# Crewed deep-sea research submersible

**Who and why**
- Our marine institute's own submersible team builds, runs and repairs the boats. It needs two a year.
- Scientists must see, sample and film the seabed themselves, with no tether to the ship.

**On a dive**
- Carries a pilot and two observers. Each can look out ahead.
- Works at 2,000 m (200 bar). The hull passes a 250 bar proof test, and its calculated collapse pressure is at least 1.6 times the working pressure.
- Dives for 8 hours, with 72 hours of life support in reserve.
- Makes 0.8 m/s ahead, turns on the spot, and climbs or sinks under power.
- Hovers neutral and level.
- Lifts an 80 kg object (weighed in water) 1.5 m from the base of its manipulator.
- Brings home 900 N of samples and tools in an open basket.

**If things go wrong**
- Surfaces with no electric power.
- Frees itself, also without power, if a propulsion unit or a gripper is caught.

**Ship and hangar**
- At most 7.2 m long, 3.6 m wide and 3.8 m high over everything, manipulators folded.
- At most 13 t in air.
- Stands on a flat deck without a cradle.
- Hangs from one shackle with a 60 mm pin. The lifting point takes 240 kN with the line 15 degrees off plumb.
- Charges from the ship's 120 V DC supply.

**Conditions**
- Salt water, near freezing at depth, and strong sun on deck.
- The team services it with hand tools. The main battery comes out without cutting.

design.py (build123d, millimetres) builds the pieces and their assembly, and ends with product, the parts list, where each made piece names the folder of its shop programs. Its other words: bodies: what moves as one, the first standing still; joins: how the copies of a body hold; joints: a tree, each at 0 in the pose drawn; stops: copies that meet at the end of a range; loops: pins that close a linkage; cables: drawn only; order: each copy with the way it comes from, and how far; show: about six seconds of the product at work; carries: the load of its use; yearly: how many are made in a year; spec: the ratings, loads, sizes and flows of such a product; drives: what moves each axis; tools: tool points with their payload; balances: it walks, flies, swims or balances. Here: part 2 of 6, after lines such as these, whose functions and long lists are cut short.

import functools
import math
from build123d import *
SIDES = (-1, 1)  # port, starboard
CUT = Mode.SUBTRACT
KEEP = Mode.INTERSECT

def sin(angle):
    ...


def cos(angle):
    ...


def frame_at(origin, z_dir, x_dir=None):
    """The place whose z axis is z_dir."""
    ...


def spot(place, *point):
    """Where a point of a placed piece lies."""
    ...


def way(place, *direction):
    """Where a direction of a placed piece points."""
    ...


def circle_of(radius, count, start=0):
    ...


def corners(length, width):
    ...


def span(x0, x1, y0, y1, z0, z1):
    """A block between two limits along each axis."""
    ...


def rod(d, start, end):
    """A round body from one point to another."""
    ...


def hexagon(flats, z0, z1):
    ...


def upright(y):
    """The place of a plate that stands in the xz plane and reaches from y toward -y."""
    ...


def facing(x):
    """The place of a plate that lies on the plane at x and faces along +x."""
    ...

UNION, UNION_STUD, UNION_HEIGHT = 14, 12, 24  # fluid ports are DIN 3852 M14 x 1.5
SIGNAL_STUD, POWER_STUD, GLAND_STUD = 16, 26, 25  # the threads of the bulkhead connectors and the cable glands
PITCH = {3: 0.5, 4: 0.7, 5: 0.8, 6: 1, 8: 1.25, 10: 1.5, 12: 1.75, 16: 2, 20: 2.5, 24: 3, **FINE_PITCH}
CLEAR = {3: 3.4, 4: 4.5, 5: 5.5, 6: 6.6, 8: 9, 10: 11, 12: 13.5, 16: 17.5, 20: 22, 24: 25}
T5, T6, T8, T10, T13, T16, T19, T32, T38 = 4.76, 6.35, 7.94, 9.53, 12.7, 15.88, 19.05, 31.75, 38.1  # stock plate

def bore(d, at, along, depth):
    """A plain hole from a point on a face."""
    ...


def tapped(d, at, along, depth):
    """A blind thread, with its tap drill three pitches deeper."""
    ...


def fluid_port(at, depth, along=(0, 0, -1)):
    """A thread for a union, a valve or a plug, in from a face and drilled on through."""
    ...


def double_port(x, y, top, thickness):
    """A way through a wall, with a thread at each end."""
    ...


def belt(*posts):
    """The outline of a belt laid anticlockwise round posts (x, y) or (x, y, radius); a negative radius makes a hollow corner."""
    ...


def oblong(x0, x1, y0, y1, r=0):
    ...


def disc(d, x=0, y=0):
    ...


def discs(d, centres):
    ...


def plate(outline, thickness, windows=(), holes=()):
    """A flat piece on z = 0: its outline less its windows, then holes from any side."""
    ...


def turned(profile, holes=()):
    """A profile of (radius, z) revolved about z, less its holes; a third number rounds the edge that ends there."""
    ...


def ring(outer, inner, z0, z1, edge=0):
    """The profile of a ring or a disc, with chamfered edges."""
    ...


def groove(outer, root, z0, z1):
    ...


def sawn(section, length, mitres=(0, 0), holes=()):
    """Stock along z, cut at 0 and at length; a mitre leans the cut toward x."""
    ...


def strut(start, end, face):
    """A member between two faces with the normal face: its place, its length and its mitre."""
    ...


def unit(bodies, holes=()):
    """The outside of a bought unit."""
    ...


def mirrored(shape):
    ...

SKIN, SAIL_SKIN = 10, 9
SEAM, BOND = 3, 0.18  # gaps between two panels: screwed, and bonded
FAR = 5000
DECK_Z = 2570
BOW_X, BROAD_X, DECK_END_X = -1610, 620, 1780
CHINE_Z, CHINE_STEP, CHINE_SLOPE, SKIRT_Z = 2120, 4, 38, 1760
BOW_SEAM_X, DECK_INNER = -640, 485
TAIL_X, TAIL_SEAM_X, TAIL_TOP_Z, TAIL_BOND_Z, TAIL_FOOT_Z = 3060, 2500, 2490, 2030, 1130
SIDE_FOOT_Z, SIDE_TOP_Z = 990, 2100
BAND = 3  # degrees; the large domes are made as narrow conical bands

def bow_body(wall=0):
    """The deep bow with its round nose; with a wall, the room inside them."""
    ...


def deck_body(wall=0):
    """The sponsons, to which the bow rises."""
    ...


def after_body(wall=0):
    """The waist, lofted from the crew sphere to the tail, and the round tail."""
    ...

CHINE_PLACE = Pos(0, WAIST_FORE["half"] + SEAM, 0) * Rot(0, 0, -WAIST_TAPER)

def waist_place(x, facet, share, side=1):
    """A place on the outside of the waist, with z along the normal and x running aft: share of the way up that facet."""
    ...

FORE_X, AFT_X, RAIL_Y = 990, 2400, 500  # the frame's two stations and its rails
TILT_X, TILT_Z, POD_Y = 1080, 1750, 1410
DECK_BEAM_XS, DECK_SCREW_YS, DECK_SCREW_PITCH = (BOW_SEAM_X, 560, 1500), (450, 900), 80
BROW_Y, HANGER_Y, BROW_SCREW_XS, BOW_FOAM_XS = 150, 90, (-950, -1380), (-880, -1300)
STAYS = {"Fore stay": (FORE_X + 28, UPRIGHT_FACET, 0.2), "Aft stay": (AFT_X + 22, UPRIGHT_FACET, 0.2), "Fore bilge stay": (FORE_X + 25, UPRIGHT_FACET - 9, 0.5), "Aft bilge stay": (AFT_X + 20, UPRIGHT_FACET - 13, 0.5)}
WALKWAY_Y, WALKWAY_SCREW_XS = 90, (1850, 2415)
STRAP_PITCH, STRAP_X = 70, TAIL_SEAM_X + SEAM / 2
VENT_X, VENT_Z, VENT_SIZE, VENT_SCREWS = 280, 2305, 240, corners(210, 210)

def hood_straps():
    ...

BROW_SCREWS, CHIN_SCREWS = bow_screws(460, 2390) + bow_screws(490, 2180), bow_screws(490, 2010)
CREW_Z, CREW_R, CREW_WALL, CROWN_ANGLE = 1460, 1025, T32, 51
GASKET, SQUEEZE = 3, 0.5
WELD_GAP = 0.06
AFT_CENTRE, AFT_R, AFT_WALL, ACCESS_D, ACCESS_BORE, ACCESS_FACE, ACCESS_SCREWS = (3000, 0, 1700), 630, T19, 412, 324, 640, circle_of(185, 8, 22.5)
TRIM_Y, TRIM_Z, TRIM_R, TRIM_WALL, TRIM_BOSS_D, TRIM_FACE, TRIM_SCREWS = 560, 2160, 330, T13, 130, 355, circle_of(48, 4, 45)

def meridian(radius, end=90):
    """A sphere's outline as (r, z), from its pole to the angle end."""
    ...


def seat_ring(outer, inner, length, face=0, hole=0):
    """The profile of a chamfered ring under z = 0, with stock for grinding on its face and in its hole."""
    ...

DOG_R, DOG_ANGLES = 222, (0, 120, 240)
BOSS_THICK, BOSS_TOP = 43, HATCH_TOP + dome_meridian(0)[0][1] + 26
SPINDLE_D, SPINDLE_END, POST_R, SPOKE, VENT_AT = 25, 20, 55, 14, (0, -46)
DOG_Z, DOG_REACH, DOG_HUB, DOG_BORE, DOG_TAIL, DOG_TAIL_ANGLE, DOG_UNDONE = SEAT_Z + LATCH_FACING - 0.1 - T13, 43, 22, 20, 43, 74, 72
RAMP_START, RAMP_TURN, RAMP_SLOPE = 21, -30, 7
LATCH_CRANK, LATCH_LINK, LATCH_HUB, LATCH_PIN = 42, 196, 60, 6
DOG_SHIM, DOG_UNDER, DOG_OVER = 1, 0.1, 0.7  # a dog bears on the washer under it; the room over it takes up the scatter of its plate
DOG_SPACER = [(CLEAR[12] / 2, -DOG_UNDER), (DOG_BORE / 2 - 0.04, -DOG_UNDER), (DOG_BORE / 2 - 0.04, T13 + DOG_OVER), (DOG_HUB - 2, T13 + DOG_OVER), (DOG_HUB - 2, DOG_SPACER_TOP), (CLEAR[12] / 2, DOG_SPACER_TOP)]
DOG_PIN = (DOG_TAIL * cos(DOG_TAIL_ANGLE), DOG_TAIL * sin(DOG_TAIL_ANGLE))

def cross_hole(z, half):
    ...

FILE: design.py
def make_latch_crank():
    pins = circle_of(LATCH_CRANK, len(DOG_ANGLES))
    outline = disc(LATCH_HUB) + [belt((0, 0, 11), (x, y, 11)) for x, y in pins]
    return plate(outline, T13, [disc(SPINDLE_END), *discs(8, pins)], [cross_hole(T13 / 2, LATCH_HUB / 2)])


def make_latch_link():
    ends = [(0, 0), (LATCH_LINK, 0)]
    return plate(belt(*[(*p, 11) for p in ends]), T10, discs(10, ends))


def make_dog_spacer():
    """The dog turns on its journal."""
    return turned(DOG_SPACER)


def make_dog_shim():
    """Peeled until its dog passes 0.1 under the seat with the hatch down on its face"""
    return turned(ring(2 * (DOG_HUB - 2), CLEAR[12], 0, DOG_SHIM))


def make_hatch_dog():
    """Locked, its nose points along x; the ramp on the nose leads it under the seat."""
    outline = belt((0, 0, DOG_HUB), (DOG_REACH - 10, 0, 10), (*DOG_PIN, 11))
    ramp = Rot(0, 0, RAMP_TURN) * Pos(RAMP_START, 0, T13) * Rot(0, RAMP_SLOPE, 0) * span(0, 60, -60, 60, 0, 10)
    return plate(outline, T13, [disc(DOG_BORE), disc(8, *DOG_PIN)], [ramp])


def make_shoulder_screw(length):
    """ISO 7379, 10 mm with an M8 end; its shoulder seats on z = 0."""
    return unit([rod(8, (0, 0, -13), (0, 0, 0)), rod(9.97, (0, 0, 0), (0, 0, length)), rod(16, (0, 0, length), (0, 0, length + 7))], [hexagon(5, length + 3, length + 7)])


VALVE_HEIGHT, VALVE_OUTLET = 56, (24, 0, 18)


def needle_valve(*more):
    """Its stud points to -z, and its outlet to +x."""
    body = [rod(UNION, (0, 0, -UNION_STUD), (0, 0, 0)), hexagon(22, 0, 30), rod(10, (0, 0, 30), (0, 0, 44)), rod(36, (0, 0, 44), (0, 0, VALVE_HEIGHT))]
    return unit([*body, rod(12, (0, 0, VALVE_OUTLET[2]), VALVE_OUTLET), *more])


def make_stop_valve():
    return needle_valve()


def make_equalising_valve():
    """Its stem runs on through the boss to a key socket outside."""
    return needle_valve(rod(8, (0, 0, 1 - BOSS_THICK), (0, 0, 0)))


def hemisphere(radius, wall, hole):
    return turned(meridian(radius) + meridian(radius - wall)[::-1], [rod(hole + 2 * WELD_GAP, (0, 0, 0), (0, 0, 2 * radius))])


def make_aft_hemisphere():
    return hemisphere(AFT_R, AFT_WALL, ACCESS_D)


def make_trim_hemisphere():
    """Two trim spheres of 134 litres take 274 kg of seawater between them; they are lined with epoxy, poured in and rolled round"""
    return hemisphere(TRIM_R, TRIM_WALL, TRIM_BOSS_D)


ACCESS_LENGTH, COVER_THICK, COVER_SPIGOT, NECK_D, NECK_DEPTH, CORD = 85, 40, 20, 40, 20, 3
ACCESS_COVER = [(NECK_D / 2 + 0.25, -COVER_SPIGOT), (ACCESS_BORE / 2 - 1.1, -COVER_SPIGOT), (ACCESS_BORE / 2 - 0.1, 1 - COVER_SPIGOT), (ACCESS_BORE / 2 - 0.1, 0), (ACCESS_D / 2, 0), (ACCESS_D / 2, COVER_THICK - 2), (ACCESS_D / 2 - 2, COVER_THICK), (0, COVER_THICK), (0, NECK_DEPTH - COVER_SPIGOT), (NECK_D / 2 + 0.25, NECK_DEPTH - COVER_SPIGOT)]
COVER_GROOVE = (ACCESS_BORE, ACCESS_BORE - 5, -12, -8)
TRIM_BOSS_LENGTH, RESERVE_D = 50, 318
SOCKET_END, BUFFER_D, BUFFER = ACCESS_FACE - COVER_SPIGOT + NECK_DEPTH, 30, 12


def access_profile(stock=0):
    return seat_ring(ACCESS_D, ACCESS_BORE, ACCESS_LENGTH, stock, stock)


def make_access_ring():
    return turned(access_profile(), [tapped(12, (x, y, 0), (0, 0, -1), 24) for x, y in ACCESS_SCREWS])


def make_access_cover():
    """Its socket carries a neck of the reserve oxygen cylinder. Forward, the neck is screwed into its port and a stop valve follows; aft, the port is plugged"""
    port = double_port(0, 0, COVER_THICK, COVER_THICK + COVER_SPIGOT - NECK_DEPTH)
    return turned(ACCESS_COVER, [groove(*COVER_GROOVE), *port, *[bore(CLEAR[12], (x, y, 0), (0, 0, 1), COVER_THICK) for x, y in ACCESS_SCREWS]])


def o_ring(inside, cord=CORD):
    with BuildPart() as piece:
        Torus((inside + cord) / 2, cord / 2)
    return piece.part


def make_union():
    """Its stud points to -z, and its collar has the seal."""
    return unit([rod(UNION, (0, 0, -UNION_STUD), (0, 0, UNION_HEIGHT)), rod(19, (0, 0, 0), (0, 0, 3)), hexagon(19, 3, 12)])


def make_plug():
    return unit([rod(UNION, (0, 0, -UNION_STUD), (0, 0, 0)), rod(19, (0, 0, 0), (0, 0, 5))], [hexagon(6, -2, 5)])


def make_sea_inlet():
    """Lets the sea's pressure into the pipe of the depth gauge"""
    return unit([rod(UNION, (0, 0, -UNION_STUD), (0, 0, 0)), hexagon(19, 0, 9), rod(16, (0, 0, 9), (0, 0, UNION_HEIGHT))])


def make_cover_seal():
    return o_ring(COVER_GROOVE[1])


def bottle(d, length, neck=60):
    """The profile of a gas cylinder that stands on z = 0; its shoulder ends in a flat at length."""
    shoulder = (d - neck) / 2 - 10
    return [(0, 0), (d / 2 - 15, 0), (d / 2, 15), (d / 2, length - shoulder), (d / 2 - shoulder, length, shoulder), (neck / 2, length), (neck / 2, length + 30), (16, length + 30), (16, length + 65), (0, length + 65)]


def make_reserve_oxygen():
    """Its outlet is the stud on the neck at -z."""
    r, end = RESERVE_D / 2, SOCKET_END - BUFFER + SQUEEZE
    half = [(r * cos(a), SOCKET_END - 35 - r + r * sin(a)) for a in range(0, 81, 10)] + [(NECK_D / 2, SOCKET_END - 35)]
    outlet = [(0, -SOCKET_END - UNION_STUD), (UNION / 2, -SOCKET_END - UNION_STUD), (UNION / 2, -SOCKET_END), (NECK_D / 2, -SOCKET_END)]
    return turned([*outlet, *[(r, -z) for r, z in half[::-1]], *half, (NECK_D / 2, end), (0, end)])


def make_buffer():
    """Behind the reserve oxygen cylinder; it gives as the covers close in at depth, and has room to bulge in its socket"""
    return unit([rod(BUFFER_D, (0, 0, -BUFFER), (0, 0, 0))])


def make_trim_boss():
    return turned(seat_ring(TRIM_BOSS_D, 0, TRIM_BOSS_LENGTH), fluid_port((0, 0, 0), TRIM_BOSS_LENGTH) + [tapped(12, (x, y, 0), (0, 0, -1), 22) for x, y in TRIM_SCREWS])


LUG_BOLTS, LUG_REACH, LUG_HALF = [(85, -45), (85, 45)], 125, 85
CREW_LUG, AFT_LUG = dict(radius=CREW_R, angle=51, thick=T32), dict(radius=AFT_R, angle=35, thick=T19)


def hull_lug(radius, thick, **_):
    """Stands on a sphere; x is its radius."""
    outline = belt((-20, -LUG_HALF), (LUG_REACH - 30, 30 - LUG_HALF, 30), (LUG_REACH - 30, LUG_HALF - 30, 30), (-20, LUG_HALF))
    return plate(outline, thick, [disc(2 * radius / cos(BAND / 2), -radius), *discs(CLEAR[20], LUG_BOLTS)])


def cleat(reach, radius, angle, thick):
    """Wraps the corner of a frame tube that lies reach from a sphere's centre, and is bolted to the lug at that angle. The origin is the sphere's centre."""
    bolts = [((radius + x) * cos(angle) - y * sin(angle), (radius + x) * sin(angle) + y * cos(angle)) for x, y in LUG_BOLTS]
    edge = RAIL_Y + 50
    return plate(belt((edge - 85, reach), (*bolts[0], 38), (edge, reach + 85), (edge, reach)), thick, discs(CLEAR[20], bolts))


def make_crew_lug():
    return hull_lug(**CREW_LUG)


def make_aft_lug():
    return hull_lug(**AFT_LUG)


TOW_LUGS = [(54, 5), (73, 11)]  # bearing from the bow and elevation, on each side


def make_tow_lug():
    """Takes a steadying line; x is the sphere's radius."""
    return plate(belt((-20, -70), (45, 0, 38), (-20, 70)), T19, [disc(2 * CREW_R / cos(BAND / 2), -CREW_R), disc(30, 45)])


def make_crew_cleat():
    return cleat(FORE_X - 50, **CREW_LUG)


RIB_LENGTH, RIB_HEIGHT, RIB_TOE = 200, 160, 20


def make_cleat_rib():
    """Stands on a cleat of the crew sphere beside its bolts, and carries the load across it edgewise to the corner of the tube"""
    return plate(belt((0, 0), (RIB_LENGTH, 0), (RIB_LENGTH, RIB_TOE), (RIB_TOE, RIB_HEIGHT), (0, RIB_HEIGHT)), T19)


def make_aft_cleat():
    return cleat(AFT_CENTRE[0] - AFT_X - 50, **AFT_LUG)


# ---------------------------------------------------------------- cabin
# The floor floats: two beams on rubber mounts let the hull shrink round it, and its three boards pass through the hatch, so that the bilge can be reached.
FLOOR_Z, FLOOR_R, FLOOR_HALF, SIDE_FLOOR_YS, FLOOR_BEAM_X, FLOOR_BEAM_HALF, MOUNT_Y, MOUNT_HEIGHT, MOUNT_STUD = 780, 700, 215, (218, 560), 300, 565, 400, 30, 28
FLOOR_SCREW_YS, FLOOR_POST_BAR, LIGHT_TUBE = (180, 234, 545), dict(type="round", d=40), dict(type="box", w=60, h=60, wall=8, r=10)
FLOOR_TOP, MOUNT_Z, MOUNT_R = FLOOR_Z + T6, FLOOR_Z - LIGHT_TUBE["h"] - MOUNT_HEIGHT, math.hypot(FLOOR_BEAM_X, MOUNT_Y)
BILGE_SLOPE = math.degrees(math.asin(MOUNT_R / (CREW_R - CREW_WALL)))
FLOOR_POST_LENGTH = MOUNT_Z - CREW_Z + (CREW_R - CREW_WALL - 0.35) * cos(BILGE_SLOPE)
BENCH_X, BENCH_Y, BENCH_LENGTH, BENCH_WIDTH, BENCH_HEIGHT, SHEET = -75, 390, 750, 280, 220, 3.04
RACK_X, RACK_DEPTH, RACK_WIDTH, RACK_HEIGHT, RACK_SCREWS = 470, 260, 400, 700, corners(220, 340)
BOTTLE_D, OXYGEN_AT, OXYGEN_LENGTH, OXYGEN_RODS, OXYGEN_ROD_LENGTH = 204, (430, 350), 700, [(-125, 0), (125, 0)], 740
# The pilot's lane is clear from the rack to his viewport, and 500 wide between the benches. His controls stand on the hull on both sides of his head.
STAND_X, STAND_Y, STAND_Z, STAND_FOOT, STAND_UNITS, LANE_PAD_XS = -700, 245, 935, (150, 130), {"Master arm": -1, "Pilot console": 1}, (-380, 0)
STAND_SLOPE = math.degrees(math.asin(math.hypot(STAND_X, STAND_Y) / (CREW_R - CREW_WALL)))
STAND_LENGTH = STAND_Z - CREW_Z + (CREW_R - CREW_WALL - 0.35) * cos(STAND_SLOPE)
RACK_SHELF_HEIGHT, SHELF_UNITS = 285, {"Scrubber": -70, "Hand pump": 135}  # y of each
GAUGE_ANGLE, GAUGE_POST, GAUGE_D, GAUGE_STUD = 9, 30, 160, 12  # above the bow crown's axis
FEET = {"Scrubber": (230, 230), "Emergency battery": (200, 300), "Master arm": STAND_FOOT, "Pilot console": STAND_FOOT, "Hand pump": (160, 100), "Control panel": (220, 290)}


def foot_screws(size):
    return corners(size[0] - 30, size[1] - 30)


def footed(size, screw, *bodies):
    """A bought unit on a foot 10 thick."""
    foot = Solid.extrude(oblong(-size[0] / 2, size[0] / 2, -size[1] / 2, size[1] / 2, 6), (0, 0, 10))
    return unit([foot, *bodies], [bore(CLEAR[screw], (x, y, 0), (0, 0, 1), 10) for x, y in foot_screws(size)])


def make_floor_post():
    """Stands on the shell, which rises toward +x."""
    return sawn(FLOOR_POST_BAR, FLOOR_POST_LENGTH, (BILGE_SLOPE, 0), [tapped(10, (0, 0, FLOOR_POST_LENGTH), (0, 0, -1), MOUNT_STUD + 3)])


def make_stand_post():
    """Stands on the bow crown, which rises toward +x."""
    return sawn(FLOOR_POST_BAR, STAND_LENGTH, (STAND_SLOPE, 0))


def make_stand_plate():
    length, width = STAND_FOOT
    return plate(oblong(-length / 2, length / 2, -width / 2, width / 2, 6), T6, discs(6, foot_screws(STAND_FOOT)))


def make_gauge_post():
    return sawn(FLOOR_POST_BAR, GAUGE_POST, holes=[tapped(10, (0, 0, GAUGE_POST), (0, 0, -1), GAUGE_STUD + 3)])


def make_depth_gauge():
    """Over the pilot's viewport, on a stud that points to -z. Its hand needs no power; its transmitter puts depth and sink rate on his screen."""
    r = GAUGE_D / 2
    return turned([(0, -GAUGE_STUD), (5, -GAUGE_STUD), (5, 0), (r - 3, 0), (r - 3, 40), (r, 40), (r, 52), (r - 8, 52), (r - 8, 48), (0, 48)])


def make_rubber_mount():
    return unit([rod(10, (0, 0, -MOUNT_STUD), (0, 0, 0)), rod(50, (0, 0, 0), (0, 0, MOUNT_HEIGHT))], [bore(10, (0, 0, MOUNT_HEIGHT), (0, 0, -1), 10)])


def make_floor_beam():
    threads = [wall_hole(LIGHT_TUBE, 8, FLOOR_BEAM_HALF + s * y) for s in SIDES for y in FLOOR_SCREW_YS]
    return sawn(LIGHT_TUBE, 2 * FLOOR_BEAM_HALF, holes=threads + [h for s in SIDES for h in sunk_screw_hole(LIGHT_TUBE, FLOOR_BEAM_HALF + s * MOUNT_Y)])


def floor_screws(y0, y1):
    return [(i * FLOOR_BEAM_X, s * y) for i in SIDES for s in SIDES for y in FLOOR_SCREW_YS if y0 < s * y < y1]


def floor_board(y0, y1, threads=()):
    return plate(disc(2 * FLOOR_R) & oblong(-FAR, FAR, y0, y1), T6, discs(CLEAR[8], floor_screws(y0, y1)) + discs(6, threads))


def make_cabin_floor():
    return floor_board(-FLOOR_HALF, FLOOR_HALF, [(RACK_X + x, y) for x, y in RACK_SCREWS])


def make_side_floor():
    return floor_board(*SIDE_FLOOR_YS)


def channel(width, height, length, thickness):
    """A table bent from sheet: its top is at z = height, its legs stand on z = 0, and the bends run along x."""
    with BuildPart() as piece:
        with BuildSketch(Plane.YZ):
            for inset, mode in ((0, Mode.ADD), (thickness, CUT)):
                y, z, r = width / 2 - inset, height - inset, 2.5 * thickness - inset
                add(belt((-y, -inset), (y, -inset), (y - r, z - r, r), (r - y, z - r, r)), mode=mode)
        extrude(amount=length / 2, both=True)
    return piece.part


def make_bench():
    return channel(BENCH_WIDTH, BENCH_HEIGHT, BENCH_LENGTH, SHEET)


def make_cushion():
    return plate(oblong(-185, 185, -130, 130, 30), 25)


def make_rack_side():
    return plate(oblong(-RACK_DEPTH / 2, RACK_DEPTH / 2, 0, RACK_HEIGHT - 2 * T6), T6, [oblong(-80, 80, 60, RACK_HEIGHT - 70, 30)])


def rack_plate(unit_on_it, screws=()):
    return plate(oblong(-RACK_DEPTH / 2, RACK_DEPTH / 2, -RACK_WIDTH / 2, RACK_WIDTH / 2), T6, discs(6, foot_screws(FEET[unit_on_it])) + discs(CLEAR[6], screws))


def make_rack_top():
    return rack_plate("Control panel")


def make_rack_foot():
    return rack_plate("Emergency battery", RACK_SCREWS)


def make_rack_shelf():
    feet = [(x, at + y) for name, at in SHELF_UNITS.items() for x, y in foot_screws(FEET[name])]
    return plate(oblong(-RACK_DEPTH / 2, RACK_DEPTH / 2, T6 - RACK_WIDTH / 2, RACK_WIDTH / 2 - T6), T6, discs(6, feet))


def bottle_yoke(radius):
    return belt((*OXYGEN_RODS[0], 18), (0, 0, radius), (*OXYGEN_RODS[1], 18), (0, 0, radius))


def make_neck_plate():
    return plate(bottle_yoke(52), T10, [disc(61), *discs(CLEAR[12], OXYGEN_RODS)])


def make_bottle_foot():
    """The chamfered base of an oxygen bottle stands in it."""
    return plate(bottle_yoke(112), T19, [disc(BOTTLE_D - 30 + 2 * AIR_SINK + 0.1), *discs(12, OXYGEN_RODS)])


def make_oxygen_bottle():
    return turned(bottle(BOTTLE_D, OXYGEN_LENGTH))


def make_scrubber():
    return footed(FEET["Scrubber"], 6, rod(210, (0, 0, 10), (0, 0, 255)), rod(120, (0, 0, 255), (0, 0, 315)))


EMERGENCY_POSTS, EMERGENCY_POST_TOP = [(60, s * 90) for s in SIDES], 235


def make_emergency_battery():
    posts = [rod(14, (x, y, 220), (x, y, EMERGENCY_POST_TOP)) for x, y in EMERGENCY_POSTS]
    return footed(FEET["Emergency battery"], 6, span(-90, 90, -115, 115, 10, 220), *posts)


def make_master_arm():
    links = [rod(36, (0, 0, 110), (0, 0, 190)), rod(24, (0, 0, 175), (-70, 0, 290)), span(-85, 30, -10, 10, 275, 300)]
    return footed(FEET["Master arm"], 6, span(-50, 50, -55, 55, 10, 110), *links)


def make_pilot_console():
    """At the pilot's right hand as he lies at his viewport: two thruster levers, the valve switches, a stop button and the screen."""
    levers = [rod(12, (-25, y, 200), (-45, y, 290)) for y in (-35, -10)]
    return footed(FEET["Pilot console"], 6, span(-50, 50, -60, 60, 10, 205), *levers, rod(40, (25, -25, 205), (25, -25, 230)), span(-50, 50, 30, 60, 205, 340))


def make_hand_pump():
    """Sheds the weights, the thrusters or the claws with no electric power."""
    return footed(FEET["Hand pump"], 6, span(-55, 55, -28, 28, 10, 110), rod(20, (-30, 0, 95), (-120, 0, 360)))


def make_control_panel():
    """Breakers, the two-pole main switch and the gauges."""
    dials = [rod(64, (-108, y, 250), (-100, y, 250)) for y in (-70, 0, 70)] + [rod(14, (-125, y, 150), (-100, y, 150)) for y in range(-84, 85, 28)]
    return footed(FEET["Control panel"], 6, span(-100, 100, -110, 110, 10, 310), rod(60, (-130, 0, 70), (-100, 0, 70)), *dials)


# ---------------------------------------------------------------- frame
FRAME_TUBE = dict(type="box", w=100, h=100, wall=10, r=15)
HEAVY_TUBE, LIFTING_BAR = dict(type="box", w=100, h=100, wall=16, r=20), dict(type="rect", w=100, h=100)
FLAT_TUBE, THIN_TUBE = dict(type="box", w=100, h=60, wall=5, r=10), dict(type="box", w=60, h=60, wall=5, r=10)
DECK_TUBE = dict(type="box", w=150, h=60, wall=8, r=12)
SKID_TUBE = dict(type="box", w=150, h=100, wall=6, r=12)
LEG_TUBE, BRACE_TUBE, STAY_BAR = dict(type="tube", d=88.9, wall=8), dict(type="tube", d=60.3, wall=6), dict(type="round", d=30)
OUTRIGGER_Z, LOWER_Z, UPPER_Z, AFT_BEAM_Z, SHELF_Z = 800, 900, 2450, AFT_CENTRE[2] + RAIL_Y, 1290
TAIL_BEAM_X, UPPER_END_X, BROW_END_X, HANGER_X = 2940, 1700, -1440, -1230
LOWER_START_X, UPPER_START_X, DECK_BEAM_Z, DECK_BEAM_HALF = FORE_X - 50, BOW_SEAM_X - 75, DECK_Z - SKIN - 30, 1000
BAY = AFT_X - FORE_X - 100
HEAD_Y, HEAD_LENGTH, SKID_Y, SKID_X0, SKID_X1, SHOE_WIDTH, TOE_LENGTH, TOE_ANGLE = 730, 510, 1000, 400, 2340, 240, 320, 22
SHOE_THICK = T8
SKID_TOP, LEG_TOP = SHOE_THICK + 100, OUTRIGGER_Z - 50
LEG_RAKE = {"Leg": (10, -250), "Leg strut": (310, -130), "Leg brace": (405, AFT_X - FORE_X - 380)}  # x of head and foot from their station
SIDE_TANK, SIDE_TANK_AT, SIDE_TANK_SCREW_YS = (1180, 490, 390), (1060, 815), (680, 950)
MID_TANK, MID_TANK_X, MID_TANK_SCREW_Y, TANK_R, TANK_WALL = (1280, 860, 400), 1540, 250, 70, 10
FLOOD_PITCH, INSERT_D, INSERT_DEPTH, VALVE_D = 300, 16, 22, 56
AUX_X, AUX_SCREWS = 2620, corners(200, 2 * RAIL_Y)
BLOCK_PITCH, BLOCK_HEIGHT = 130, TILT_X - FORE_X - 50
LONG_BEAM_HALF, LONG_BEAM_SCREW_YS, WAIST_SCREW_ZS, TAIL_SCREW_ZS, HANGER_BOLTS = 1245, (1110, 1210), (1360, 1960), (1520, 1880), (-170, 170)
DRAIN, ANODE_XS, WALKWAY_Z, TIE_X = 13, (250, 420), TAIL_TOP_Z - SKIN - 30, FORE_X + LEG_RAKE["Leg"][1]
DOWN, UP, AFT, FORWARD = (0, 0, -1), (0, 0, 1), (1, 0, 0), (-1, 0, 0)


def along_x(x, y, z):
    """The place of a tube that runs aft; its own y is up."""
    return frame_at((x, y, z), AFT, (0, 1, 0))


def along_y(x, y, z):
    """The place of a tube that runs to starboard; its own y is up."""
    return frame_at((x, y, z), (0, 1, 0), FORWARD)


def wall_hole(section, d, z, x=0, face=1):
    """Through the top (1) or bottom (-1) wall of a tube."""
    return bore(d, (x, face * section["h"] / 2, z), (0, -face, 0), section["wall"])


def drain(section, z, face=-1):
    return wall_hole(section, DRAIN, z, face=face)


def sunk_screw_hole(section, z, face=-1, d=CLEAR[10]):
    """An M10 screw bears on that wall, and goes in through the other one."""
    return [wall_hole(section, 20, z, face=-face), wall_hole(section, d, z, face=face)]


# Against the steel, the foam and the HDPE tanks shrink about 0.5 % at depth. So each tank and each sponson's foam is clamped to one beam only.
# At the other beam its screws are done up on sleeves, which slide in wide holes. Clamping screws that stand 300 to 500 apart have coarse holes
BEAM_SLIDE, BEAM_SLEEVE, BEAM_WASHER, COARSE_HOLE = 7.5, (10.5, 14), (10.5, 40, 2.5), 12
BEAM_ACCESS = BEAM_WASHER[1] + 2


def sleeve_length(section):
    """It stands proud by more than the tube's wall scatters, so that no washer clamps the beam."""
    return section["wall"] + 1


def sliding_screw_hole(section, z):
    """A sleeve stands in the bottom wall; its washer goes in through the top one."""
    return [wall_hole(section, BEAM_ACCESS, z), wall_hole(section, BEAM_SLEEVE[1] + 2 * BEAM_SLIDE, z, face=-1)]


def make_beam_sleeve(section):
    hole, outside = BEAM_SLEEVE
    return turned(ring(outside, hole, 0, sleeve_length(section)))


def make_beam_washer():
    hole, outside, thickness = BEAM_WASHER
    return turned(ring(outside, hole, 0, thickness))


def through(section, d, z, axis):
    half = section["w" if axis == "x" else "h"] / 2
    return rod(d, *[(s * half, 0, z) if axis == "x" else (0, s * half, z) for s in SIDES])


def foam_threads():
    """In both flanks of a post, so that it serves either side."""
    return [through(FRAME_TUBE, 10, z - LOWER_Z - 50, "x") for z in WAIST_SCREW_ZS]


def make_outrigger():
    return sawn(HEAVY_TUBE, 2 * HEAD_Y - 100, holes=[through(HEAVY_TUBE, CLEAR[20], HEAD_Y - 50, "y")])


def make_lower_rail():
    return sawn(FRAME_TUBE, TAIL_BEAM_X + 50 - LOWER_START_X, holes=[wall_hole(FRAME_TUBE, 10, AUX_X + x - LOWER_START_X, face=-1) for x, _ in AUX_SCREWS[::2]])


def make_fore_post():
    return sawn(HEAVY_TUBE, UPPER_Z - LOWER_Z - 100, holes=[*foam_threads(), drain(HEAVY_TUBE, 30)] + [wall_hole(HEAVY_TUBE, 12, TILT_Z + s * BLOCK_PITCH / 2 - LOWER_Z - 50) for s in SIDES])


def make_aft_post():
    return sawn(FRAME_TUBE, AFT_BEAM_Z - LOWER_Z - 100, holes=[*foam_threads(), drain(FRAME_TUBE, 30)] + [h for z in TAIL_SCREW_ZS for h in sunk_screw_hole(FRAME_TUBE, z - LOWER_Z - 50, 1, COARSE_HOLE)])


def make_upper_rail():
    return sawn(HEAVY_TUBE, UPPER_END_X - UPPER_START_X)


def make_cross_beam():
    return sawn(FRAME_TUBE, 2 * RAIL_Y - 100, holes=[h for s in SIDES for h in sliding_screw_hole(FRAME_TUBE, RAIL_Y - 50 + s * MID_TANK_SCREW_Y)])


def make_lifting_beam():
    """Solid, since the whole boat hangs from its middle."""
    stations = [RAIL_Y - 50 + s * MID_TANK_SCREW_Y for s in SIDES]
    return sawn(LIFTING_BAR, 2 * RAIL_Y - 100, holes=[through(LIFTING_BAR, COARSE_HOLE, z, "y") for z in stations])


def make_aft_beam():
    return sawn(FRAME_TUBE, 2 * RAIL_Y + 100)


def raker(side):
    return strut((FORE_X + 50, side * RAIL_Y, UPPER_Z - 300), (AFT_X - 50, side * RAIL_Y, AFT_BEAM_Z - 190), AFT)


def make_raker():
    _, length, mitre = raker(1)
    return sawn(THIN_TUBE, length, (mitre, mitre), [drain(THIN_TUBE, 40, 1), bore(DRAIN, (THIN_TUBE["w"] / 2, 0, length - 30), FORWARD, THIN_TUBE["wall"])])


# A diagonal on each side hangs the stern from the lifting station: at twice the boat's weight it carries 53 kN at 95 MPa, and leaves the raker 40 MPa.
# It is bolted on, since the machinery goes in from the side
DIAGONAL_Y, DIAGONAL_WIDTH, DIAGONAL_TAPER, DIAGONAL_SCREWS, TAB_WIDTH, TAB_HEIGHT = RAIL_Y + 32, 60, 250, [(0, z) for z in (-60, 0, 60)], 56, 180
DIAGONAL_ENDS = [(FORE_X + 50 + TAB_WIDTH / 2, UPPER_Z - 150), (AFT_X - 50 - TAB_WIDTH / 2, SHELF_Z + 110)]  # x, z

def diagonal_outline(margin=0):
    """A strap that widens to an upright row of screws at each end."""
    fore, after = (Vector(end) for end in DIAGONAL_ENDS)
    along = (after - fore).normalized()
    neck, edge, row, r = along * DIAGONAL_TAPER, along.rotate(Axis.Z, 90) * (DIAGONAL_WIDTH / 2 + margin), Vector(DIAGONAL_SCREWS[-1]), TAB_WIDTH / 2 - 3 + margin
    posts = [(fore + row, r), (fore - row, r), (fore + neck - edge, 0), (after - neck - edge, 0), (after - row, r), (after + row, r), (after - neck + edge, 0), (fore + neck + edge, 0)]
    return belt(*[(at.X, at.Y, radius) for at, radius in posts])


def make_diagonal():
    return plate(diagonal_outline(), T13, discs(CLEAR[16], [(x + u, z + v) for x, z in DIAGONAL_ENDS for u, v in DIAGONAL_SCREWS]))


def make_diagonal_tab():
    return plate(oblong(-TAB_WIDTH / 2, TAB_WIDTH / 2, -TAB_HEIGHT / 2, TAB_HEIGHT / 2), T19, discs(16, DIAGONAL_SCREWS))


def make_shelf_beam():
    return sawn(FLAT_TUBE, BAY, holes=[drain(FLAT_TUBE, BAY / 2)])


def make_battery_guide():
    return sawn(THIN_TUBE, BAY, holes=[drain(THIN_TUBE, 40), drain(THIN_TUBE, BAY - 40, 1)])


def deck_beam(half, hangers, screw_hole):
    threads = [wall_hole(DECK_TUBE, 8, half + s * y, i * DECK_SCREW_PITCH / 2) for s in SIDES for y in DECK_SCREW_YS for i in SIDES]
    return sawn(DECK_TUBE, 2 * half, holes=threads + [h for s in SIDES for y in hangers for h in screw_hole(DECK_TUBE, half + s * y)])


def make_deck_beam():
    return deck_beam(DECK_BEAM_HALF, SIDE_TANK_SCREW_YS, sliding_screw_hole)


def make_long_deck_beam():
    return deck_beam(LONG_BEAM_HALF, SIDE_TANK_SCREW_YS + LONG_BEAM_SCREW_YS, sunk_screw_hole)


def make_brow_beam():
    bolts = [through(LIGHT_TUBE, CLEAR[10], HANGER_X + x - BROW_END_X, "x") for x in HANGER_BOLTS]
    foam_screws = [h for x in BOW_FOAM_XS for h in sunk_screw_hole(LIGHT_TUBE, x - BROW_END_X, d=COARSE_HOLE)]
    return sawn(LIGHT_TUBE, UPPER_START_X - BROW_END_X, holes=bolts + foam_screws + [wall_hole(LIGHT_TUBE, 8, x - BROW_END_X) for x in BROW_SCREW_XS])


def make_trim_bracket():
    """About the trim sphere's axis; it closes the upper rail's end"""
    inboard, top = RAIL_Y - 50 - TRIM_Y, UPPER_Z + 50 - TRIM_Z
    return plate(belt((0, 0, 72), (inboard + 100, top), (inboard, top), (inboard, top - 100)), T19, [disc(56), *discs(CLEAR[12], TRIM_SCREWS)])


def make_lifting_eye():
    """For a shackle with a 60 mm pin."""
    return plate(belt((-50, 0), (50, 0), (0, 215, 95)), T38, [disc(66, 0, 215)])


def make_eye_rib():
    """Four of them stay the eye against a swinging line and deepen the lifting beam: 190 MPa at 2 g and 15 degrees."""
    return plate(belt((0, 0), (420, 0), (420, 25), (130, 55), (25, 120), (0, 120)), T19)


def make_walkway_beam():
    """Under a tread of the after hood"""
    return sawn(LIGHT_TUBE, AFT_X + 45 - UPPER_END_X, holes=[wall_hole(LIGHT_TUBE, 8, x - UPPER_END_X) for x in WALKWAY_SCREW_XS])


def make_walkway_post():
    return sawn(LIGHT_TUBE, WALKWAY_Z - 30 - AFT_BEAM_Z - 50, holes=[drain(LIGHT_TUBE, 25)])


SERVICE = Pos(TAIL_BEAM_X + 50, 0, LOWER_Z - 155) * facing(0)  # its x runs to starboard, its y up
SERVICE_TOP, CHARGING_Y, FILL_YS = 185, 130, {"air": 290, "oil": 390, "oxygen": -350}
BULKHEAD_HEAD, BULKHEAD_SHANK = 18, 38


def make_service_panel():
    """Under the stern: two charging sockets with an oil-filled can behind them, and the fills for air and oil"""
    left, right, top = CHARGING_Y - CAN_D / 2, FILL_YS["oil"] + 40, SERVICE_TOP - 10
    outline = belt((left, top, 10), (left, -CAN_D / 2, 10), (left + CAN_D, -CAN_D / 2, 10), (right, -30, 10), (right, top, 10))
    threads = [disc(d, CHARGING_Y + x, y) for d, points in ((POWER_STUD, CAN_CONNECTORS), (8, CAN_SCREWS)) for x, y in points]
    return plate(outline, T13, [*threads, disc(CLEAR[24], FILL_YS["air"]), disc(CLEAR[24], FILL_YS["oil"])])


def make_oxygen_panel():
    """On the other side of the boat from the oil"""
    return plate(oblong(-35, 35, -35, SERVICE_TOP, 10), T13, [disc(CLEAR[24])])


def make_bulkhead_fitting():
    """Its head bears on z = 0; each end has a whole port thread"""
    body = [hexagon(32, 0, BULKHEAD_HEAD), rod(24, (0, 0, -BULKHEAD_SHANK), (0, 0, 0))]
    return unit(body, double_port(0, 0, BULKHEAD_HEAD, BULKHEAD_HEAD + BULKHEAD_SHANK))


def make_oxygen_valve():
    """A cap covers its CGA 540 inlet, which takes no air or oil hose"""
    x, _, z = VALVE_OUTLET
    return needle_valve(rod(28, (x, 0, z), (x + 22, 0, z)))


def make_oil_coupling():
    return unit([rod(UNION, (0, 0, -UNION_STUD), (0, 0, 0)), hexagon(22, 0, 14), rod(18, (0, 0, 14), (0, 0, 30)), rod(26, (0, 0, 30), (0, 0, 50))])


def make_anode():
    return turned([(0, -10), (5, -10), (5, 0), (50, 0), (50, 20), (40, 30, 10), (0, 30)])


def make_leg_head():
    return sawn(FRAME_TUBE, HEAD_LENGTH, holes=[wall_hole(FRAME_TUBE, 10, x) for x in ANODE_XS])


def leg(name, station, side):
    head, foot = LEG_RAKE[name]
    return strut((station + foot, side * SKID_Y, SKID_TOP), (station + head, side * HEAD_Y, LEG_TOP), UP)


def leg_tube(name, section):
    _, length, mitre = leg(name, 0, 1)
    return sawn(section, length, (mitre, mitre), [bore(6, (0, section["d"] / 2, length - 90), (0, -1, 0), section["wall"] + 1)])


def make_leg():
    return leg_tube("Leg", LEG_TUBE)


def make_leg_strut():
    return leg_tube("Leg strut", BRACE_TUBE)


def make_leg_brace():
    return leg_tube("Leg brace", BRACE_TUBE)


LEG_SLOPE = math.hypot(SKID_Y - HEAD_Y, LEG_TOP - SKID_TOP)


def make_leg_web():
    """Fills the V between a leg and its strut; y runs up their plane from the skid."""
    def edge(name, section, side, y):
        head, foot = LEG_RAKE[name]
        return foot + (head - foot) * y / LEG_SLOPE + side * (section["d"] / 2 + WELD_GAP) * math.hypot(1, (head - foot) / LEG_SLOPE), y
    low, high = 170, LEG_SLOPE - 40
    return plate(belt(edge("Leg", LEG_TUBE, 1, low), edge("Leg strut", BRACE_TUBE, -1, low), edge("Leg strut", BRACE_TUBE, -1, high), edge("Leg", LEG_TUBE, 1, high)), T10)


LEG_FEET = [x + LEG_RAKE[name][1] for name in ("Leg", "Leg strut") for x in (FORE_X, AFT_X)] + [FORE_X + LEG_RAKE["Leg brace"][1]]


def make_skid():
    """Each leg drains into it through the hole under its foot."""
    return sawn(SKID_TUBE, SKID_X1 - SKID_X0, holes=[wall_hole(SKID_TUBE, 25, x - SKID_X0) for x in LEG_FEET])


def make_skid_tie():
    """Keeps the fore legs, which carry most of the boat, from splaying."""
    length = 2 * SKID_Y - SKID_TUBE["w"]
    return sawn(BRACE_TUBE, length, holes=[rod(DRAIN, (0, -40, z), (0, 40, z)) for z in (100, length - 100)])


TOE_BEND_R, SHOE_LENGTH = 16, SKID_X1 - SKID_X0 + 100


def make_skid_shoe():
    """The sole runs along +x from the bend of its toe."""
    outside = TOE_BEND_R + SHOE_THICK
    with BuildPart() as piece:
        with BuildSketch(Plane.XZ):
            add(oblong(0, SHOE_LENGTH, 0, SHOE_THICK))
            add(Pos(0, outside) * Rot(0, 0, -TOE_ANGLE) * oblong(-TOE_LENGTH, 0, -outside, -TOE_BEND_R))
            with BuildLine():
                inner, outer = (CenterArc((0, outside), r, -90 - TOE_ANGLE, TOE_ANGLE) for r in (TOE_BEND_R, outside))
                Line(inner @ 0, outer @ 0)
                Line(inner @ 1, outer @ 1)
            make_face()
        extrude(amount=SHOE_WIDTH / 2, both=True)
    return piece.part


def stay(name, side):
    """A bar from a post's outer face to the inside of the side fairing: its place, length and mitre."""
    skin = waist_place(*STAYS[name], side)
    tip, normal = spot(skin, 0, 0, -SKIN), way(skin, 0, 0, 1)
    return strut(tip - normal * ((tip.Y - side * (RAIL_Y + 50)) / normal.Y), tip, (0, 1, 0))


def stay_bar(name):
    _, length, mitre = stay(name, 1)
    return sawn(STAY_BAR, length, (mitre, 0), [tapped(8, (0, 0, length), DOWN, 16)])


def make_fore_stay():
    return stay_bar("Fore stay")


def make_aft_stay():
    return stay_bar("Aft stay")


def make_fore_bilge_stay():
    return stay_bar("Fore bilge stay")


def make_aft_bilge_stay():
    return stay_bar("Aft bilge stay")


def soft_tank(size, wall=0):
    """Its top is at z = 0."""
    with BuildPart() as body:
        with Locations((0, 0, -size[2] / 2)):
            Box(*[v - 2 * wall for v in size])
        fillet(body.edges(), TANK_R - wall)
    return body.part


def tank_shell(size, screws, valve):
    """Open below through its flood holes; air is blown in and vented through the valve on its top"""
    floods = [bore(50, (x, 0, -size[2]), UP, TANK_WALL) for x in (-FLOOD_PITCH, 0, FLOOD_PITCH)]
    tops = [bore(CLEAR[20], (valve, 0, 0), DOWN, TANK_WALL), *[bore(INSERT_D, (x, y, 0), DOWN, TANK_WALL) for x, y in screws]]
    return unit([soft_tank(size)], [soft_tank(size, TANK_WALL), *floods, *tops])


SIDE_TANK_SCREWS = [(x - SIDE_TANK_AT[0], y - SIDE_TANK_AT[1]) for x in DECK_BEAM_XS[1:] for y in SIDE_TANK_SCREW_YS]
MID_TANK_SCREWS = [(x - MID_TANK_X, s * MID_TANK_SCREW_Y) for x in (FORE_X, UPPER_END_X - 50) for s in SIDES]
TANKS = {"Side tank": (SIDE_TANK, SIDE_TANK_SCREWS, 0), "Middle tank": (MID_TANK, MID_TANK_SCREWS, FLOOD_PITCH)}


def make_side_tank():
    return tank_shell(*TANKS["Side tank"])


def make_middle_tank():
    return tank_shell(*TANKS["Middle tank"])


def make_tank_insert():
    """Screwed in from outside with sealant; its closed end keeps the air from the screw."""
    return unit([rod(INSERT_D, (0, 0, -INSERT_DEPTH - 5), (0, 0, 0))], [bore(10, (0, 0, 0), DOWN, INSERT_DEPTH)])


def make_vent_valve():
    """Its stem goes down through the top of a tank."""
    return unit([rod(20, (0, 0, -TANK_WALL - 22), (0, 0, 0)), rod(70, (0, 0, 0), (0, 0, 8)), rod(VALVE_D, (0, 0, 8), (0, 0, 46))])


# ---------------------------------------------------------------- buoyancy foam
# A foam maker casts the modules to fit the fairings. With them the boat is neutral and level with its crew aboard, its port weight dropped, its battery 70 ahead of mid-travel and 72 kg
# of water in its trim spheres; it sinks 90 kg heavy with that weight on. The other two weights take off 247 kg; flooded trim spheres would add 203.
FOAM_GAP, FOAM_Y, PIPE_Z, PIPE_R = 6, RAIL_Y + 50, 2075, 855
FOAM_BOW_X, FOAM_GRIP, FOAM_WELL, BOW_FOAM_END = -1400, 65, 36, -800
TANK_FOOT_Z = DECK_BEAM_Z - 30 - SIDE_TANK[2]
SPONSON_FOAM_SCREWS = [(DECK_BEAM_XS[0], y) for y in SIDE_TANK_SCREW_YS] + [(DECK_BEAM_XS[1], y) for y in LONG_BEAM_SCREW_YS]
BOW_FOAM_SCREWS, TRIM_X = [(x, s * BROW_Y) for x in BOW_FOAM_XS for s in SIDES], UPPER_START_X - T19 - TRIM_FACE
WAIST_FOAM_SCREWS = [(x, z) for x in (FORE_X, AFT_X) for z in WAIST_SCREW_ZS]
WAIST_FOAM_CENTRE, FOAM_SLOT = Vector((FORE_X + AFT_X) / 2, WAIST_SCREW_ZS[0]), 0.006  # x and z of the point that stays put; a slot's travel for each mm from there


def foam(body, limits, hollows, bosses=()):
    """What a fairing's body holds between two limits along each axis, less the room for other things."""
    with BuildPart() as module:
        add(body(SKIN + FOAM_GAP))
        add(span(*limits), mode=KEEP)
        for boss in bosses:
            add(boss)
        for hollow in hollows:
            add(hollow, mode=CUT)
    return module.part


def ball(centre, radius):
    return Pos(centre) * Solid.make_sphere(radius + FOAM_GAP)


def crew_room():
    """The crew sphere, and the ballast pipe that runs round it."""
    return [ball((0, 0, CREW_Z), CREW_R), rod(2 * PIPE_R + 30, (0, 0, PIPE_Z - 45), (0, 0, TANK_FOOT_Z))]


def make_bow_foam():
    """Slides aft over the trim spheres and the hangers, and is screwed under the brow beams; its six pads carry the front of the bow fairing."""
    under, hollows = DECK_BEAM_Z - 30, crew_room()[:1]
    for s in SIDES:
        centre = (TRIM_X, s * TRIM_Y, TRIM_Z)
        hollows += [ball(centre, TRIM_R), bore(2 * (TRIM_R + FOAM_GAP) + 2, centre, AFT, 1000), bore(TRIM_BOSS_D + 10, centre, FORWARD, TRIM_FACE + 10)]
        hollows.append(span(HANGER_X - 35, FAR, s * HANGER_Y - 35, s * HANGER_Y + 35, 0, FAR))
    skins = [place * Pos(0, 0, -SKIN) for place in BROW_SCREWS + CHIN_SCREWS]
    inserts = [bore(10, (x, y, under), DOWN, INSERT_DEPTH) for x, y in BOW_FOAM_SCREWS] + [place * bore(8, (0, 0, 0), DOWN, INSERT_DEPTH) for place in skins]
    return foam(bow_body, (BOW_X, BOW_FOAM_END, -FOAM_Y, FOAM_Y, 1930, under), hollows + inserts, [place * bore(50, (0, 0, 0), DOWN, 20) for place in skins])


@functools.cache
def make_starboard_sponson_foam():
    """Hangs under two deck beams, round the trim sphere, the hull's lug and the side tank, with a channel behind the vent."""
    under = DECK_BEAM_Z - 30
    beams = [span(x - 80 - BEAM_SLIDE, x + 80, 0, half + 5, under, FAR) for x, half in zip(DECK_BEAM_XS, (DECK_BEAM_HALF, LONG_BEAM_HALF))]
    trim = [span(-FAR, UPPER_START_X + 3, 0, TRIM_Y + TRIM_R + 10, 0, FAR), span(-FAR, -410, 0, TRIM_Y + 200, 0, TRIM_Z + 70)]
    tank = span(SIDE_TANK_AT[0] - SIDE_TANK[0] / 2 - 5, FAR, 0, SIDE_TANK_AT[1] + SIDE_TANK[1] / 2 + 5, 0, FAR)
    waist = CHINE_PLACE * span(-10, FAR, -FAR, FOAM_GAP, 0, TANK_FOOT_Z)
    lug = [span(-80, 70, 0, 790, 0, FAR), span(0, T32 + RIB_HEIGHT + FOAM_GAP, 0, 715, UPPER_Z - 185, UPPER_Z - 30)]
    others = [waist, *lug, span(VENT_X - 90, VENT_X + 90, 1310, FAR, 0, FAR), *crew_room()]
    return foam(deck_body, (FOAM_BOW_X, SIDE_TANK_AT[0] + SIDE_TANK[0] / 2, FOAM_Y + 5, FAR, SKIRT_Z + 60, FAR), [*beams, *trim, tank, *others, *[bore(10, (x, y, under), DOWN, INSERT_DEPTH) for x, y in SPONSON_FOAM_SCREWS]])


def make_port_sponson_foam():
    return mirrored(make_starboard_sponson_foam())


def foam_slot(d, x, z):
    """The slots of a waist module all point at one place, so that it can shrink between the posts and every screw still bears its lift."""
    end = Vector(x, z) + (Vector(x, z) - WAIST_FOAM_CENTRE) * FOAM_SLOT
    return belt((x, z, d / 2), (end.X, end.Y, d / 2))


def waist_foam(looms):
    """Screwed to the posts, with slots for the looms, the tilt shaft, the spheres' cleats, the diagonal and the stays."""
    fore = span(-FAR, 1200, 0, FAR, 1395, 1675) if looms else span(-FAR, FORE_X + 50, 0, 790, CREW_Z - 65, CREW_Z + T32 + RIB_HEIGHT + FOAM_GAP)
    slots = [fore, span(-FAR, DECK_END_X + 10, 0, FAR, SIDE_TOP_Z - 5, FAR), span(950, 1200, 0, FAR, 1600 if looms else 1680, 1850)]
    slots.append(span(AFT_X - 50, FAR, 0, FAR, AFT_CENTRE[2] - 30, AFT_CENTRE[2] + 30))
    slots.append(upright(FOAM_Y) * Solid.extrude(diagonal_outline(FOAM_GAP), (0, 0, 100)))
    slots.append(upright(FOAM_Y + 16) * Pos(*DIAGONAL_ENDS[1]) * span(-TAB_WIDTH / 2 - FOAM_GAP, TAB_WIDTH / 2, -TAB_HEIGHT / 2 - FOAM_GAP, TAB_HEIGHT / 2 + FOAM_GAP, 0, 120))
    for name in STAYS:
        place, length, _ = stay(name, 1)
        root, tip = place.position, spot(place, 0, 0, length)
        slots.append(span(root.X - 25, tip.X + 45, 0, FAR, min(root.Z, tip.Z) - 30, max(root.Z, tip.Z) + 30))
    screws = [upright(FOAM_Y + start) * Solid.extrude(foam_slot(d, x, z), (0, 0, -600)) for x, z in WAIST_FOAM_SCREWS for d, start in ((CLEAR[10], 0), (FOAM_WELL, FOAM_GRIP))]
    bays = [belt((1230, 1580), (1640, 1580), (1640, 1420), (AFT_X - 55, 1420), (AFT_X - 55, 1975), (1230, 2090)), oblong(FORE_X + 55, AFT_X - 55, 1110, SHELF_Z - 65),
            belt((DECK_END_X + 10, 2110), (AFT_X - 55, 2050), (AFT_X - 55, 2400), (DECK_END_X + 10, 2440))]  # between the posts
    return foam(after_body, (380, AFT_X + 45, FOAM_Y, FAR, SIDE_FOOT_Z + 5, FAR), [*slots, *crew_room(), *screws], [upright(FOAM_Y) * Solid.extrude(bay, (0, 0, 85)) for bay in bays])


def make_starboard_waist_foam():
    return waist_foam(False)


def make_port_waist_foam():
    return mirrored(waist_foam(True))


@functools.cache
def make_starboard_tail_foam():
    """Half a shell round the aft sphere, screwed to the back of a post, with room for the lugs, the cover, the leads and the seam straps."""
    z = AFT_CENTRE[2]
    lugs = [span(0, 2730, 0, 690, z - 50, z + 50), span(0, 2730, 0, 50, z, z + 690), span(0, 2620, 0, 450, 0, z - 280), rod(ACCESS_D + 12, (0, 0, z), (AFT_CENTRE[0] + ACCESS_FACE + 60, 0, z))]
    straps = span(AFT_X + 50, STRAP_X + 60, -FAR, FAR, 0, FAR) - after_body(SKIN + T10 + 3)
    inserts = [bore(10, (AFT_X + 50, RAIL_Y, height), AFT, INSERT_DEPTH) for height in TAIL_SCREW_ZS]
    beam, tank, top = AFT_BEAM_Z + 55, UPPER_Z - 45, TAIL_TOP_Z - SKIN - T10 - 1
    tongue = belt((DECK_END_X, tank), (AFT_X - 120, tank), (AFT_X - 120, beam), (AFT_X + 50, beam), (AFT_X + 50, top), (DECK_END_X, top))  # under the after hood
    channel = Solid.extrude(hood_straps()[-1] * Pos(55, 0, -SKIN) * Rot(0, 90, 0) * oblong(-30, T10 + 3, -25, 25), (1500, 0, 0))  # the tail slides on with its straps
    hollows = [*lugs, straps, channel, ball(AFT_CENTRE, AFT_R), *inserts]
    return foam(after_body, (AFT_X + 50, FAR, SEAM, FAR, TAIL_FOOT_Z, top), hollows, [upright(440) * Solid.extrude(tongue, (0, 0, 440 - WALKWAY_Y - 35))])


def make_port_tail_foam():
    return mirrored(make_starboard_tail_foam())


# ---------------------------------------------------------------- pins, lugs and actuators that the joints share
LUG_R, LUG_PIN, TALL_LUG_PIN = 28, 60, 120
PIN_D, PIN_PLAY, CLEVIS, SLEEVE_D, SLEEVE_LENGTH = 20, 0.08, 70, 25, 69
PIN_HEAD, PIN_KEY = 0.3, 0.4  # the height of a pin's head and the size of its key, in diameters


def pin_profile(d, grip, thread, nut):
    """A headed pin with a threaded end; its head bears at z = 0."""
    r, head, top, end = d / 2 - PIN_PLAY / 2, 0.75 * d, PIN_HEAD * d, -grip - nut - 3 * PITCH[thread]
    return [(0, end), (thread / 2 - PITCH[thread] * 0.7, end), (thread / 2, end + PITCH[thread] * 0.7), (thread / 2, -grip), (r - 0.4, -grip), (r, 0.4 - grip), (r, 0), (head, 0), (head, top - 0.5), (head - 0.5, top), (0, top)]


def pin_relief(grip, thread):
    return thread, thread - 1.5 * PITCH[thread], -grip - 2 * PITCH[thread], -grip


JAW_PLAY = 1.25  # a jaw of plate as rolled still swings between its welded and painted cheeks
ARM_GAP, JAW_GAP = 152.2, T19 + JAW_PLAY
CLEVIS_GRIP, SHOULDER_GRIP, JAW_GRIP = CLEVIS + 2 * T13 + 0.2, ARM_GAP + 2 * T16 + 0.2, JAW_GAP + 2 * T6 + 0.2
CLEVIS_PIN, SHOULDER_PIN, JAW_PIN = (PIN_D, CLEVIS_GRIP, 16, 18), (PIN_D, SHOULDER_GRIP, 16, 18), (10, JAW_GRIP, 8, 8)
SLEEVE = ring(SLEEVE_D + 0.06, PIN_D, 0, SLEEVE_LENGTH, 0.5)


def headed_pin(d, grip, thread, nut):
    """A key in its socket holds it while the lock nut is done up."""
    top, key = PIN_HEAD * d, PIN_KEY * d
    return turned(pin_profile(d, grip, thread, nut), [groove(*pin_relief(grip, thread)), hexagon(key, 0, top), bore(key - 0.1, (0, 0, top), DOWN, top + key / 2)])


def make_clevis_pin():
    return headed_pin(*CLEVIS_PIN)


def make_shoulder_pin():
    return headed_pin(*SHOULDER_PIN)


def make_jaw_pin():
    return headed_pin(*JAW_PIN)


def make_pivot_sleeve():
    return turned(SLEEVE)


def lug(reach, half):
    """About its pin; its root lies at y = -reach."""
    return plate(belt((-half, -reach), (half, -reach), (0, 0, LUG_R)), T13, [disc(PIN_D)])


def make_steel_lug():
    return lug(LUG_PIN, 34)


def make_tall_lug():
    return lug(TALL_LUG_PIN, 34)


def make_alloy_lug():
    return lug(LUG_PIN, 24)


def make_arm_lug():
    return lug(LUG_PIN, 30)


# Cylinders 50/30 with cross tubes for 20 mm pins: (closed length, stroke).
LONG_RAM, SHORT_RAM = (440, 235), (310, 160)
RAM_BORE, RAM_ROD, RAM_OUTSIDE, RAM_EYE, RAM_FLOOR, PISTON = 50, 30, 60, 40, 48, 25


def cross_tube():
    return rod(RAM_EYE, (0, -SLEEVE_LENGTH / 2, 0), (0, SLEEVE_LENGTH / 2, 0))


def ram_barrel(closed, stroke):
    """From its pin along +z."""
    end = closed - 42
    ports = [rod(20, (RAM_OUTSIDE / 2 - 3, 0, z), (RAM_OUTSIDE / 2 + 8, 0, z)) for z in (RAM_FLOOR + 10, end - 25)]
    room = [rod(RAM_BORE, (0, 0, RAM_FLOOR), (0, 0, RAM_FLOOR + PISTON + stroke)), rod(RAM_ROD + 0.1, (0, 0, RAM_FLOOR), (0, 0, end)), rod(PIN_D, (0, -50, 0), (0, 50, 0))]
    return unit([cross_tube(), rod(32, (0, 0, 0), (0, 0, 34)), rod(RAM_OUTSIDE, (0, 0, 34), (0, 0, end)), *ports], room)


def ram_rod(closed):
    """From its pin along -z."""
    foot = RAM_FLOOR - closed
    return unit([cross_tube(), rod(RAM_ROD, (0, 0, foot), (0, 0, 0)), rod(RAM_BORE - 0.1, (0, 0, foot), (0, 0, foot + PISTON))], [rod(PIN_D, (0, -50, 0), (0, 50, 0))])


def make_long_barrel():
    return ram_barrel(*LONG_RAM)


def make_long_rod():
    return ram_rod(LONG_RAM[0])


def make_short_barrel():
    return ram_barrel(*SHORT_RAM)


def make_short_rod():
    return ram_rod(SHORT_RAM[0])


# Helical rotary actuators, about z, with a tapped foot toward +x and a tapped and dowelled flange at each end of the shaft; a socket in each flange takes a hose.
LARGE = dict(torque=1200, d=140, width=152, flange=110, foot=80, pad=(84, 116), pad_screws=corners(44, 80), pad_screw=12, flange_screws=circle_of(40, 6, 30), flange_screw=12, dowel=40)
SMALL = dict(torque=600, d=100, width=108, flange=80, foot=58, pad=(100, 88), pad_screws=corners(80, 68), pad_screw=8, flange_screws=circle_of(28, 4, 45), flange_screw=8, dowel=28)
FLANGE_THICK, THREAD_DEPTH, HOSE_SOCKET, DOWEL, DOWEL_PRESS, PULL_THREAD, PULL_DEPTH = 9, 20, 16, 10, 0.015, 6, 10
FOOT_DOWELS = [(s * 40, 0) for s in SIDES]  # in the small actuator's foot, between its screws


def actuator_case(d, width, foot, pad, pad_screws, pad_screw, flange, dowels=(), **_):
    half = width / 2 - FLANGE_THICK - 0.2
    body = [rod(d, (0, 0, -half), (0, 0, half)), span(d / 5, foot, -pad[0] / 2, pad[0] / 2, -pad[1] / 2, pad[1] / 2)]
    holes = [(pad_screw, y, z) for y, z in pad_screws] + [(DOWEL, y, z) for y, z in dowels]
    return unit(body, [rod(flange - 3.9, (0, 0, -width), (0, 0, width)), *[bore(size, (foot, y, z), FORWARD, THREAD_DEPTH) for size, y, z in holes]])


def actuator_shaft(width, flange, flange_screws, flange_screw, dowel, **_):
    half = [(flange / 2 - 2, width / 2 - FLANGE_THICK), (flange / 2, width / 2 - FLANGE_THICK), (flange / 2, width / 2 - 0.5), (flange / 2 - 0.5, width / 2), (10, width / 2), (10, width / 2 - HOSE_SOCKET), (0, width / 2 - HOSE_SOCKET)]
    holes = [(flange_screw, x, y) for x, y in flange_screws] + [(DOWEL, dowel, 0)]
    return turned([(r, -z) for r, z in half[::-1]] + half, [bore(d, (x, y, s * width / 2), (0, 0, -s), THREAD_DEPTH) for s in SIDES for d, x, y in holes])


def flange_holes(size, x=0, y=0):
    return [disc(22, x, y), disc(DOWEL, x + size["dowel"], y), *discs(CLEAR[size["flange_screw"]], [(x + u, y + v) for u, v in size["flange_screws"]])]


def pad_holes(size):
    return discs(CLEAR[size["pad_screw"]], size["pad_screws"])


def make_large_case():
    return actuator_case(**LARGE)


def make_large_shaft():
    return actuator_shaft(**LARGE)


def make_small_case():
    return actuator_case(**SMALL, dowels=FOOT_DOWELS)


def make_small_shaft():
    return actuator_shaft(**SMALL)


# ---------------------------------------------------------------- batteries
CELL, CELL_ROWS, POST_Y, POST_HEIGHT, RIDGE_HEIGHT = (198, 400, 560), 5, 160, 14, 30
FUSE_BLADE, FUSE_SCREWS = 4, [(s * CELL[0] / 2, 0) for s in SIDES]
CELL_GAP, HEADROOM, PACKER = 11, 60, (760, 150, 12)  # round the monoblocs and over them; rubber packers wedge them
BOX_LENGTH, BOX_WIDTH, BOX_Z0, BOX_HEIGHT = CELL_ROWS * CELL[0] + 2 * (CELL_GAP + T13), 2 * (CELL[1] + CELL_GAP + T13), 560, T13 + CELL[2] + HEADROOM
BOX_X = TAIL_BEAM_X - 50 - 2 * LUG_PIN - LONG_RAM[0] - LONG_RAM[1] / 2 - BOX_LENGTH / 2
RUNNER_BAR, RUNNER_LENGTH, RUNNER_SCREW_XS = dict(type="rect", w=45, h=60), 800, (-330, -110, 110, 330)
RUNNER_Z, GUIDE_Y, GUIDE_GAP = LOWER_Z + 50 + 30, RAIL_Y - 20, 4
LID_SCREW_XS, LID_SCREW_YS, BUFFER_Y = range(-450, 451, 150), range(-375, 376, 150), 150
BLADDER_D, BLADDER_HEIGHT, BLADDER_PITCH, BLADDER_Y = 330, 70, 335, 235
BLADDERS = [(k * BLADDER_PITCH, -BLADDER_Y) for k in (-1, 0, 1)] + [(BLADDER_PITCH, BLADDER_Y)]
LID_SCREWS = [(x, s * (BOX_WIDTH - T13) / 2) for x in LID_SCREW_XS for s in SIDES] + [(s * (BOX_LENGTH - T13) / 2, y) for y in LID_SCREW_YS for s in SIDES]
LID_CONNECTORS, LID_ANODES = [(-250, s * 50) for s in SIDES], [(x, 330) for x in (-BLADDER_PITCH, 0)]
POWER_BODY, POWER_HEIGHT, POWER_TERMINAL = 34, 45, 30
BOX_RIB_Z, BOX_RIB_DEPTH, BOX_RIB_END, BOX_RIB_FLAT = LOWER_Z + LUG_R + 2, 90, 30, 200


def make_box_floor():
    return plate(oblong(-BOX_LENGTH / 2, BOX_LENGTH / 2, -BOX_WIDTH / 2, BOX_WIDTH / 2), T13)


def box_wall(length, screws):
    height = BOX_HEIGHT - T13
    return plate(oblong(-length / 2, length / 2, 0, height), T13, holes=[tapped(6, (x, height, T13 / 2), (0, -1, 0), 14) for x in screws])


def make_box_side():
    return box_wall(BOX_LENGTH, LID_SCREW_XS)


def make_box_end():
    return box_wall(BOX_WIDTH - 2 * T13, LID_SCREW_YS)
